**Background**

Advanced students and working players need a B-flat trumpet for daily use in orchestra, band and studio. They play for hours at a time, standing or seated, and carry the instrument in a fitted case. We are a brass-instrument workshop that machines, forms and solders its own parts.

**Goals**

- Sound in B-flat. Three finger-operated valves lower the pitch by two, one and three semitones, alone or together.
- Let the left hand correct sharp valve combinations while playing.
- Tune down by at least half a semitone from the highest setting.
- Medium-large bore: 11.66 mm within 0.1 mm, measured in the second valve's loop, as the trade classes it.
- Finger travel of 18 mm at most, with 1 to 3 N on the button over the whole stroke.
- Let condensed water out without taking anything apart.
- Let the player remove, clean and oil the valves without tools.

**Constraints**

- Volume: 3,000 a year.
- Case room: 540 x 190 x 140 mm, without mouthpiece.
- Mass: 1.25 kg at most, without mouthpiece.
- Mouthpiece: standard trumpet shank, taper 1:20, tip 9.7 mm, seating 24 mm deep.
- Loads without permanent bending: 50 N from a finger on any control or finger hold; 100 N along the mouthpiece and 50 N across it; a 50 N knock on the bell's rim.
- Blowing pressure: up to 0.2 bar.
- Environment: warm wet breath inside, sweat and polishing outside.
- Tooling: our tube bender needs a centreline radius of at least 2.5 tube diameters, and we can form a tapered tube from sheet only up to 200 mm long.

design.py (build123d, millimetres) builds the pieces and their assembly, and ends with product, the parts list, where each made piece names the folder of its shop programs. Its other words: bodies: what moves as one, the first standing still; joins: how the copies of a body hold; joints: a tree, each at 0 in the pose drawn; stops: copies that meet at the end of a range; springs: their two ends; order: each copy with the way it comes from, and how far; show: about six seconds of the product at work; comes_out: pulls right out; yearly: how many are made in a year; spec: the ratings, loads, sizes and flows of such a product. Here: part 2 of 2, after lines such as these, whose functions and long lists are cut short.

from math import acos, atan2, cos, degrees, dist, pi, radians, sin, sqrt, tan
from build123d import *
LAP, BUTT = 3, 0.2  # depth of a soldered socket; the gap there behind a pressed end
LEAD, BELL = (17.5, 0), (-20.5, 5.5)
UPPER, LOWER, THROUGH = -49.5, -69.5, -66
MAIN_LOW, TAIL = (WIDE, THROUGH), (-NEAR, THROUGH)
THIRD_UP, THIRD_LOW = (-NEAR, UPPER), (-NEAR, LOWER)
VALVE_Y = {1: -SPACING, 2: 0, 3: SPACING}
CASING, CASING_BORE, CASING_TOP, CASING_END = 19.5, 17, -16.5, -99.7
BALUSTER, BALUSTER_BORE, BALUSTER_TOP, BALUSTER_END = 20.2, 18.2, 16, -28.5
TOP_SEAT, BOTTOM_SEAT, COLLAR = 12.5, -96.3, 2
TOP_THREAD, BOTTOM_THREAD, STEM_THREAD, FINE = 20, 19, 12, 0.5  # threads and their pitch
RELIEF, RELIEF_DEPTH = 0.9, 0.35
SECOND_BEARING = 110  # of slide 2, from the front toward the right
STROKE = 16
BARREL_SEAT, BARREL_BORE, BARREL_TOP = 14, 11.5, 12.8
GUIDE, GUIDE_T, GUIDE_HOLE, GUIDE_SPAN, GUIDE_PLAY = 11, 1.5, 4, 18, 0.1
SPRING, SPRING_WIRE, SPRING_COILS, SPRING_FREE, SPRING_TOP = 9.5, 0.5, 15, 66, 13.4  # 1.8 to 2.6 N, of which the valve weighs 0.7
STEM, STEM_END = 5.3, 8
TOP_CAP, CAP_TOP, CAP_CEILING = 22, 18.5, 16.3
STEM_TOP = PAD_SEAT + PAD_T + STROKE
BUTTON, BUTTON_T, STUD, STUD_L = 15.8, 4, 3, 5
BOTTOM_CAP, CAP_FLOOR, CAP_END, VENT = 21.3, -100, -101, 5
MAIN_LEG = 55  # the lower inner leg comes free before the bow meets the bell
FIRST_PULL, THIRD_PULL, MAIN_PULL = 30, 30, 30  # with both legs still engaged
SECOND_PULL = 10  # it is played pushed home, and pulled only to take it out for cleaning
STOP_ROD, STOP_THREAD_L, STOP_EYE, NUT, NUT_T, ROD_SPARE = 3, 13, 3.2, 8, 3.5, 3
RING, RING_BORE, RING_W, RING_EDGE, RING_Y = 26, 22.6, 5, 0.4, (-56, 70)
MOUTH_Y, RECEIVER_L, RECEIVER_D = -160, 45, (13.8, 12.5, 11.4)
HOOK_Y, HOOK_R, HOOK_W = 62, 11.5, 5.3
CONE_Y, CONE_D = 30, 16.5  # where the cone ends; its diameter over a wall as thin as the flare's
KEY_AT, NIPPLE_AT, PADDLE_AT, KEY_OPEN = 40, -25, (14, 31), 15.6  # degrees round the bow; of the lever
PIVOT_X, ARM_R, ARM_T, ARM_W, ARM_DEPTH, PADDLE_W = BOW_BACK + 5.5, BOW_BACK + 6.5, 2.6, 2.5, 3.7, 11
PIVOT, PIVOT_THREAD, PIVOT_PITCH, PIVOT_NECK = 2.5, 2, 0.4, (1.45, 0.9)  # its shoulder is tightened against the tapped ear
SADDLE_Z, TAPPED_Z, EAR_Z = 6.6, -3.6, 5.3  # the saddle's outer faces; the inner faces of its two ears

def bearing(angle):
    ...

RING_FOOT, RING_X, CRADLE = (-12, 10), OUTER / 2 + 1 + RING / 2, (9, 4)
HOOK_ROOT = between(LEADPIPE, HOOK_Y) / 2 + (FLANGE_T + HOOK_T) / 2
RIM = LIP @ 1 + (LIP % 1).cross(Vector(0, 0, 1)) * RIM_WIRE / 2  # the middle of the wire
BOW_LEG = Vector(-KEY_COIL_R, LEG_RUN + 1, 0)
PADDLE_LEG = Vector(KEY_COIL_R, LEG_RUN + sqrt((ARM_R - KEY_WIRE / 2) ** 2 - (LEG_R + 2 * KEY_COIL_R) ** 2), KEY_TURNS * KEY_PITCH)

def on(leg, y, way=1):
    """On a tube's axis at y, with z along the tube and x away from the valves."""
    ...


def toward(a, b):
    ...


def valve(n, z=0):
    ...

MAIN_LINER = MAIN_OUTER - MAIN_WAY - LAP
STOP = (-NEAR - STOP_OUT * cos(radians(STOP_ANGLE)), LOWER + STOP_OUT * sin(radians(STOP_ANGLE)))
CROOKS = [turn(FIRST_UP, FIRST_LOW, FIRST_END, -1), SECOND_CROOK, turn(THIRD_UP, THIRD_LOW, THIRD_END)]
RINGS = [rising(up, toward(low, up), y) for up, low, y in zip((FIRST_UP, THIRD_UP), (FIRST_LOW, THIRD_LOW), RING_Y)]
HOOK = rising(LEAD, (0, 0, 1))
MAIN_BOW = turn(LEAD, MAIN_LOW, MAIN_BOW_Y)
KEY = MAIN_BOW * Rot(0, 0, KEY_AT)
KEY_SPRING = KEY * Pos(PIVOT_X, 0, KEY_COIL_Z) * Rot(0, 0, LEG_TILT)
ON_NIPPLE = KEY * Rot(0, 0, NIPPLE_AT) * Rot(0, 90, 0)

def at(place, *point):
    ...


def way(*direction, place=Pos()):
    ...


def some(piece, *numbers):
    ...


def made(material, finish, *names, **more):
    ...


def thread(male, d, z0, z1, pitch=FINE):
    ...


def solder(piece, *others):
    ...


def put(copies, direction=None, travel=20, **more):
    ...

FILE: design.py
def group(name, steps, *way_in, **more):
    return [{"group": name, "steps": steps}, put("@" + name, *way_in, **more)]


ORDINAL = {1: "First", 2: "Second", 3: "Third"}
FRONT, BACK, TOP, BOTTOM, RIGHT, LEFT = way(0, 1, 0), way(0, -1, 0), way(0, 0, 1), way(0, 0, -1), way(1, 0, 0), way(-1, 0, 0)

SECOND_OUT, TO_LEAD, BY_PIVOT = way(*bearing(SECOND_BEARING)), way(*toward(BELL, LEAD)), way(0, 0, 1, place=KEY)
CASINGS = [f"{name} casing-1" for name in ORDINAL.values()]
HALVES = {1: some("Crook half", 1, 2), 2: some("Second crook half", 1, 2), 3: some("Crook half", 3, 4)}
BELL_STEM, TO_STOP = some("Bell stem half", 1, 2), way(*toward(THIRD_LOW, STOP))


def ring(k):
    return group(f"ring {k}", [put(f"Ring foot-{k}"), put(f"Finger ring-{k}", TOP)], TOP)


def crook(n):
    return [put(HALVES[n][0]), put(HALVES[n][1], way(0, 0, 1, place=CROOKS[n - 1]))]


def valve_steps(n):
    edge_on = {"at": at(valve(n), 0, 0, CASING_TOP - GUIDE_T / 2), "axis": FRONT, "angle": 90}
    return group(f"valve {n}", [
        put(f"{ORDINAL[n]} piston-1"), put(f"Barrel-{n}", TOP),
        put(f"Guide-{n}", turn=edge_on, path=[way(0, 0, 7), way(0, 20, 0)]),
        put(f"Valve spring-{n}", TOP, 35), put(f"Stem-{n}", TOP), put(f"Felt-{n}", TOP, 25),
    ], TOP, 105)


product = {
    "name": "B-flat trumpet",
    "yearly": 3000,
    "pieces": {
        **{name: piece for n in VALVE_Y for name, piece in made("brass C360", "silver", f"{ORDINAL[n]} casing", threads=[thread(True, BOTTOM_THREAD, BOTTOM_SEAT - RELIEF, CASING_END)]).items()},
        **made("brass C360", "silver", "Baluster", threads=[thread(True, TOP_THREAD, TOP_SEAT + RELIEF, BALUSTER_TOP)]),
        **made("brass C360", "silver", "Top cap", threads=[thread(False, TOP_THREAD, TOP_SEAT, CAP_CEILING)]),
        **made("brass C360", "silver", "Bottom cap", threads=[thread(False, BOTTOM_THREAD, CAP_FLOOR, BOTTOM_SEAT)]),
        **made("brass C360", "silver", "Button", threads=[thread(True, STUD, -STUD_L, -RELIEF)]),
        **made("brass C360", "silver", "Stop nut", threads=[thread(False, STOP_ROD, 0, NUT_T)]),
        **made("brass C360", "silver", "Receiver", inside="brass"),
        **made("brass C360", "silver", "Link knuckle", "Near knuckle", "Wide knuckle", "Casing spacer", "Tail ferrule", "Brace socket", "Brace rod", "Tube brace", "Tail brace", "Stop brace", "Stop post",
               "Rear leadpipe brace", "Front leadpipe brace", "Rear bell brace", "Front bell brace", "Pull knob", "Nipple"),
        **made("nickel silver", "silver", "Finger ring"),
        **made("brass C360", "brass", "Barrel", threads=[thread(False, STEM_THREAD, STEM_END - 1, BARREL_TOP)]),
        **made("brass C260", "silver", "Crook half", "Second crook half", "Ferrule", "First outer tube", "Second outer tube", "Second ferrule", "Third outer tube", "Main outer tube", "Main outer leg",
               "Main bow", "Leadpipe", "Leadpipe sleeve", "Bell stem half", "Bell bow"),
        **made("brass C260", "silver", "Bell", set=True),
        **made("brass C260", "brass", "Rim wire", "First inner tube", "Second inner tube", "Third inner tube", "Main inner tube", "Main inner leg", "Main liner"),
        **made("brass CC754S", "silver", "Ring foot", "Hook", "Rear Z brace", "Front Z brace", "Key lever"),
        **made("brass CC754S", "silver", "Key saddle", threads=[{**thread(False, PIVOT_THREAD, 0, 0, PIVOT_PITCH), "from": [PIVOT_X, 0, -SADDLE_Z], "to": [PIVOT_X, 0, TAPPED_Z]}]),
        **made("stainless steel 303", "stainless steel", "First piston", "Second piston", "Third piston"),
        **made("nickel silver", "nickel silver", "Stop rod", threads=[thread(True, STOP_ROD, 0, STOP_THREAD_L)]),
        **made("aluminium 6061-T6", "aluminium", "Stem", threads=[thread(True, STEM_THREAD, STEM_END, BARREL_TOP - RELIEF), thread(False, STUD, STEM_TOP - STUD_L - 1, STEM_TOP)]),
        **made("stainless steel 303", "stainless steel", "Pivot screw", threads=[thread(True, PIVOT_THREAD, -SADDLE_Z, TAPPED_Z - PIVOT_NECK[1], PIVOT_PITCH)]),
        **made("stainless steel 304", "stainless steel", "Valve spring"),
        **made("stainless spring steel 301", "stainless steel", "Key spring", flexible=True),
        **made("acetal (POM)", "white plastic", "Guide"),
        **made("felt", "grey felt", "Felt"),
        **made("rubber NBR", "black rubber", "Pad"),
        **made("cork", "cork", "Cork"),
        "Pearl": {"bought": "mother-of-pearl disc 12 x 1.2", "finish": "white plastic", "material": "mother-of-pearl", "grams": 0.4},
    },
    "bodies": {
        "body": CASINGS,
        **{f"valve {n}": [f"{ORDINAL[n]} piston-1", *(f"{piece}-{n}" for piece in ("Barrel", "Stem", "Felt", "Button", "Pearl"))] for n in VALVE_Y},
        "first slide": [*HALVES[1], "First outer tube-1", "Ferrule-2", "First inner tube-2", "Ring foot-1", "Finger ring-1"],
        "second slide": [*HALVES[2], *some("Second ferrule", 1, 2), *some("Second inner tube", 1, 2), "Pull knob-1"],
        "third slide": [*HALVES[3], "Third outer tube-1", "Ferrule-4", "Third inner tube-2", "Ring foot-2", "Finger ring-2", "Stop brace-1", "Stop post-2", "Stop rod-1", *some("Stop nut", 1, 2)],
        "main slide": ["Main bow-1", "Main outer leg-1", "Ferrule-5", "Main inner leg-1", *some("Brace socket", 1, 2), "Brace rod-1", "Nipple-1", "Key saddle-1", "Pivot screw-1", "Key spring-1"],
        "water key": ["Key lever-1", "Cork-1"],
    },
    "joins": [
        # Brazed by torch with silver solder, before any soft solder near it flows: valve block, seams, knob and rings; named solder
        # The block is brazed in a jig, whose pins stand in the ports and carry the knuckles
        *solder(CASINGS[0], "Baluster-1", "Link knuckle-1", *some("Casing spacer", 1, 2), *some("Near knuckle", 1, 2), "Wide knuckle-1"),
        *solder(CASINGS[1], "Baluster-2", *some("Link knuckle", 1, 2), *some("Casing spacer", 1, 2, 3, 4), *some("Second outer tube", 1, 2)),
        *solder(CASINGS[2], "Baluster-3", "Link knuckle-2", *some("Casing spacer", 3, 4), *some("Near knuckle", 3, 4), "Wide knuckle-2"),
        *[join for pair in (*HALVES.values(), BELL_STEM) for join in solder(*pair)],
        *solder("Bell-1", *BELL_STEM),
        *solder("Bell bow-1", *BELL_STEM),
        *solder("Baluster-1", "Rear bell brace-1", "Rear leadpipe brace-1"),
        *solder("Baluster-3", "Front bell brace-1", "Front leadpipe brace-1"),
        *[[f"Finger ring-{k}", f"Ring foot-{k}", "solder"] for k in (1, 2)],
        *solder("Pull knob-1", *HALVES[2]),
        # Soft-soldered, lead-free. Pressed ends are first rounded on a plug, and each slide is soldered with its legs standing in their mates
        *[join for n in VALVE_Y for join in solder(f"{ORDINAL[n]} piston-1", f"Barrel-{n}")],
        *solder("Ferrule-1", "Near knuckle-1", "First inner tube-1"),
        *solder("First outer tube-2", "Wide knuckle-1", "Tail brace-1"),
        *solder("First outer tube-1", *HALVES[1], "Ring foot-1"),
        *solder("Ferrule-2", *HALVES[1], "First inner tube-2"),
        *solder("Second ferrule-1", *HALVES[2], "Second inner tube-1"),
        *solder("Second ferrule-2", *HALVES[2], "Second inner tube-2"),
        *solder("Ferrule-3", "Near knuckle-3", "Third inner tube-1"),
        *solder("Third outer tube-2", "Near knuckle-4", "Tube brace-1", "Stop post-1"),
        *solder("Third outer tube-1", *HALVES[3], "Ring foot-2", "Stop brace-1"),
        *solder("Ferrule-4", *HALVES[3], "Third inner tube-2", "Stop brace-1", "Stop post-2"),
        *solder("Stop post-2", "Stop rod-1"),
        *solder("Main outer tube-1", "Main liner-1", "Wide knuckle-2", "Tube brace-1"),
        *solder("Main bow-1", "Main outer leg-1", "Ferrule-5", "Nipple-1", "Key saddle-1"),
        *solder("Ferrule-5", "Main inner leg-1", "Brace socket-2"),
        *solder("Brace socket-1", "Main outer leg-1", "Brace rod-1"),
        *solder("Brace socket-2", "Brace rod-1"),
        *solder("Leadpipe-1", "Receiver-1", "Leadpipe sleeve-1", "Hook-1", "Rear leadpipe brace-1", "Front leadpipe brace-1"),
        *solder("Receiver-1", "Rear Z brace-1"),
        *solder("Leadpipe sleeve-1", "Main inner tube-1", "Front Z brace-1"),
        *solder("Bell-1", "Rim wire-1"),
        *solder(BELL_STEM[1], "Rear bell brace-1", "Front bell brace-1", "Rear Z brace-1", "Front Z brace-1"),
        *solder("Bell bow-1", "Tail ferrule-1", "Tail brace-1", "Rear Z brace-1"),
        *solder("Tail ferrule-1", "Near knuckle-2"),
        *[[f"{piece}-{n}", f"{host}-{n}", "glue"] for n in VALVE_Y for piece, host in (("Pearl", "Button"), ("Pad", "Top cap"))],
        ["Cork-1", "Key lever-1", "glue"],
    ],

    "joints": [
        *[{"name": f"valve {n}", "type": "slide", "on": "body", "moves": f"valve {n}", "at": at(valve(n), 0, 0, UPPER), "axis": BOTTOM, "range": [0, STROKE]} for n in VALVE_Y],
        # The slides stay where they are set by the grease between their lapped tubes
        {"name": "first slide", "type": "slide", "on": "body", "moves": "first slide", "at": at(CROOKS[0], 0, 0, 0), "axis": BACK, "range": [0, FIRST_PULL], "comes_out": True},
        {"name": "second slide", "type": "slide", "on": "body", "moves": "second slide", "at": at(CROOKS[1], 0, 0, 0), "axis": SECOND_OUT, "range": [0, SECOND_PULL], "comes_out": True},
        {"name": "third slide", "type": "slide", "on": "body", "moves": "third slide", "at": at(CROOKS[2], 0, 0, 0), "axis": FRONT, "range": [0, THIRD_PULL]},
        {"name": "main slide", "type": "slide", "on": "body", "moves": "main slide", "at": at(MAIN_BOW, 0, 0, 0), "axis": FRONT, "range": [0, MAIN_PULL], "comes_out": True},
        {"name": "water key", "type": "hinge", "on": "main slide", "moves": "water key", "at": at(KEY, PIVOT_X, 0, 0), "axis": BY_PIVOT, "range": [0, KEY_OPEN]},
    ],
    "stops": [
        *[{"joint": f"valve {n}", "at": 0, "between": [f"Felt-{n}", f"Top cap-{n}"]} for n in VALVE_Y],
        *[{"joint": f"valve {n}", "at": STROKE, "between": [f"Button-{n}", f"Pad-{n}"]} for n in VALVE_Y],
        {"joint": "first slide", "at": 0, "between": ["First outer tube-1", "Ferrule-1"]},
        {"joint": "second slide", "at": 0, "between": ["Second ferrule-1", "Second outer tube-1"]},
        {"joint": "third slide", "at": 0, "between": ["Third outer tube-1", "Ferrule-3"]},
        {"joint": "third slide", "at": THIRD_PULL, "between": ["Stop nut-1", "Stop post-1"]},
        {"joint": "main slide", "at": 0, "between": ["Main outer leg-1", "Leadpipe sleeve-1"]},
        {"joint": "water key", "at": 0, "between": ["Cork-1", "Nipple-1"]},
        {"joint": "water key", "at": KEY_OPEN, "between": ["Key lever-1", "Main bow-1"]},
    ],
    "springs": [
        *[{"copy": f"Valve spring-{n}", "from": ["body", at(valve(n), 0, 0, CASING_TOP)], "to": [f"valve {n}", at(valve(n), 0, 0, SPRING_TOP)]} for n in VALVE_Y],
        {"copy": "Key spring-1", "from": ["main slide", at(KEY_SPRING, *BOW_LEG)], "to": ["water key", at(KEY_SPRING, *PADDLE_LEG)]},
    ],
    "order": [  # soldered groups are buffed and plated, and pistons and slides lapped in, before anything that moves is fitted
        put(CASINGS[1]),
        put(["Link knuckle-1", *some("Casing spacer", 1, 2)], BACK), put(CASINGS[0], BACK),
        put(["Link knuckle-2", *some("Casing spacer", 3, 4)], FRONT), put(CASINGS[2], FRONT),
        put(some("Baluster", 1, 2, 3), TOP),
        put(some("Near knuckle", 1, 2), BACK), put(some("Near knuckle", 3, 4), FRONT), put(some("Wide knuckle", 1, 2), RIGHT),
        put(some("Second outer tube", 1, 2), SECOND_OUT),
        put(["Rear bell brace-1", "Front bell brace-1"], LEFT), put(["Rear leadpipe brace-1", "Front leadpipe brace-1"], RIGHT),
        put(["Ferrule-1", "First outer tube-2"], BACK), put("First inner tube-1", BACK),
        put(["Ferrule-3", "Third outer tube-2"], FRONT), put("Third inner tube-1", FRONT),
        *group("lower tube", [put("Main outer tube-1"), put("Main liner-1", BACK, MAIN_LINER + 2 * LAP)], FRONT),
        put("Tube brace-1", FRONT, 25), put("Stop post-1", TO_STOP), put("Tail brace-1", BACK),
        *group("bell", [  # the wire is soldered into the rim once the seams are brazed
            put("Rim wire-1"), put("Bell-1", FRONT, 90), *group("bell stem", [put(BELL_STEM[0]), put(BELL_STEM[1], RIGHT)], BACK),
            put("Bell bow-1", BACK), put("Tail ferrule-1", FRONT),
        ], path=[way(0, -LAP - 0.2, 0), way(-40, 0, 0)]),
        put(["Rear Z brace-1", "Front Z brace-1"], TO_LEAD),
        *group("leadpipe", [put("Leadpipe-1"), put("Receiver-1", BACK), put("Leadpipe sleeve-1", FRONT), put("Main inner tube-1", FRONT, 70), put("Hook-1", TOP)], RIGHT, 30),
        *group("first slide", [*crook(1), put(["First outer tube-1", "Ferrule-2"], FRONT), put("First inner tube-2", FRONT), *ring(1)], BACK, 50),
        *group("second slide", [*crook(2), put("Pull knob-1", SECOND_OUT), put(some("Second ferrule", 1, 2), way(*-bearing(SECOND_BEARING))), put(some("Second inner tube", 1, 2), way(*-bearing(SECOND_BEARING)))], SECOND_OUT, 20),
        *group("third slide", [*crook(3), put(["Third outer tube-1", "Ferrule-4"], BACK), put("Stop brace-1", BACK, 115), put("Third inner tube-2", BACK), put("Stop post-2", TO_STOP), put("Stop rod-1", BACK), *ring(2)], FRONT, 110),
        *group("main slide", [
            put("Main bow-1"), put(["Main outer leg-1", "Ferrule-5"], BACK),
            *group("brace", [put("Brace rod-1"), put("Brace socket-1", way(*toward(MAIN_LOW, LEAD))), put("Brace socket-2", way(*toward(LEAD, MAIN_LOW)))], BACK, 50),
            put("Main inner leg-1", BACK), put("Nipple-1", way(0, 0, 1, place=ON_NIPPLE)), put("Key saddle-1", way(1, 0, 0, place=KEY)),
            *group("water key", [put("Key lever-1"), put("Cork-1", way(0, 0, -1, place=ON_NIPPLE)), put("Key spring-1", BY_PIVOT)], way(1, 0, 0, place=KEY), 20),
            put("Pivot screw-1", BY_PIVOT),
        ], path=[way(0, MAIN_LEG - 5, 0), way(60, 0, 0)]),
        *[put(nut, BACK, 15) for nut in some("Stop nut", 1, 2)],
        put(some("Bottom cap", 1, 2, 3), BOTTOM),
        *[s for n in VALVE_Y for s in valve_steps(n)],
        put(some("Top cap", 1, 2, 3), TOP, 25), put(some("Pad", 1, 2, 3), TOP), put(some("Button", 1, 2, 3), TOP), put(some("Pearl", 1, 2, 3), TOP),
    ],
    "show": [
        {"move": {"main slide": 5}, "seconds": 0.8},
        {"move": {"valve 2": STROKE}, "seconds": 0.5},
        {"move": {"valve 2": 0, "valve 1": STROKE}, "seconds": 0.5},
        {"move": {"valve 3": STROKE, "third slide": 15}, "seconds": 0.7},
        {"move": {"valve 2": STROKE, "third slide": THIRD_PULL, "first slide": 15}, "seconds": 0.8},
        {"move": {"valve 1": 0, "valve 2": 0, "valve 3": 0, "third slide": 0, "first slide": 0}, "seconds": 0.9},
        {"move": {"water key": KEY_OPEN}, "seconds": 0.6},
        {"move": {"water key": 0}, "seconds": 0.4},
        {"move": {"main slide": 0}, "seconds": 0.8},
    ],
    "spec": {
        "grams": 1150,
        "loads": [  # a finger's full force; the lips on the mouthpiece; a knock on the receiver or the bell
            *[{"joint": joint, "newtons": 50} for joint in ("valve 1", "valve 2", "valve 3", "third slide", "water key")],
            {"on": "Hook-1", "newtons": 50, "way": BACK, "at": at(HOOK, HOOK_ROOT + HOOK_R, HOOK_Y - HOOK_R, 0)},
            *[{"on": f"Finger ring-{k}", "newtons": 50, "way": FRONT, "at": at(ring, RING_X, RING_BORE / 2, 0)} for k, ring in enumerate(RINGS, 1)],
            *[{"on": "Receiver-1", "newtons": force, "way": direction, "at": at(on(LEAD, MOUTH_Y), 0, 0, 0)} for force, direction in ((100, FRONT), (50, BOTTOM))],
            {"on": "Bell-1", "newtons": 50, "way": BOTTOM, "at": at(on(BELL, RIM.Y), 0, RIM.X, 0)},
        ],
        "flows": [{"of": "air", "bar": 0.2, "in": at(on(LEAD, MOUTH_Y), 0, 0, 15), "out": at(on(BELL, CONE_Y), 0, 0, 0), "open": {f"valve {n}": down for n in VALVE_Y}, "bore": 8} for down in (0, STROKE)],
    },
}
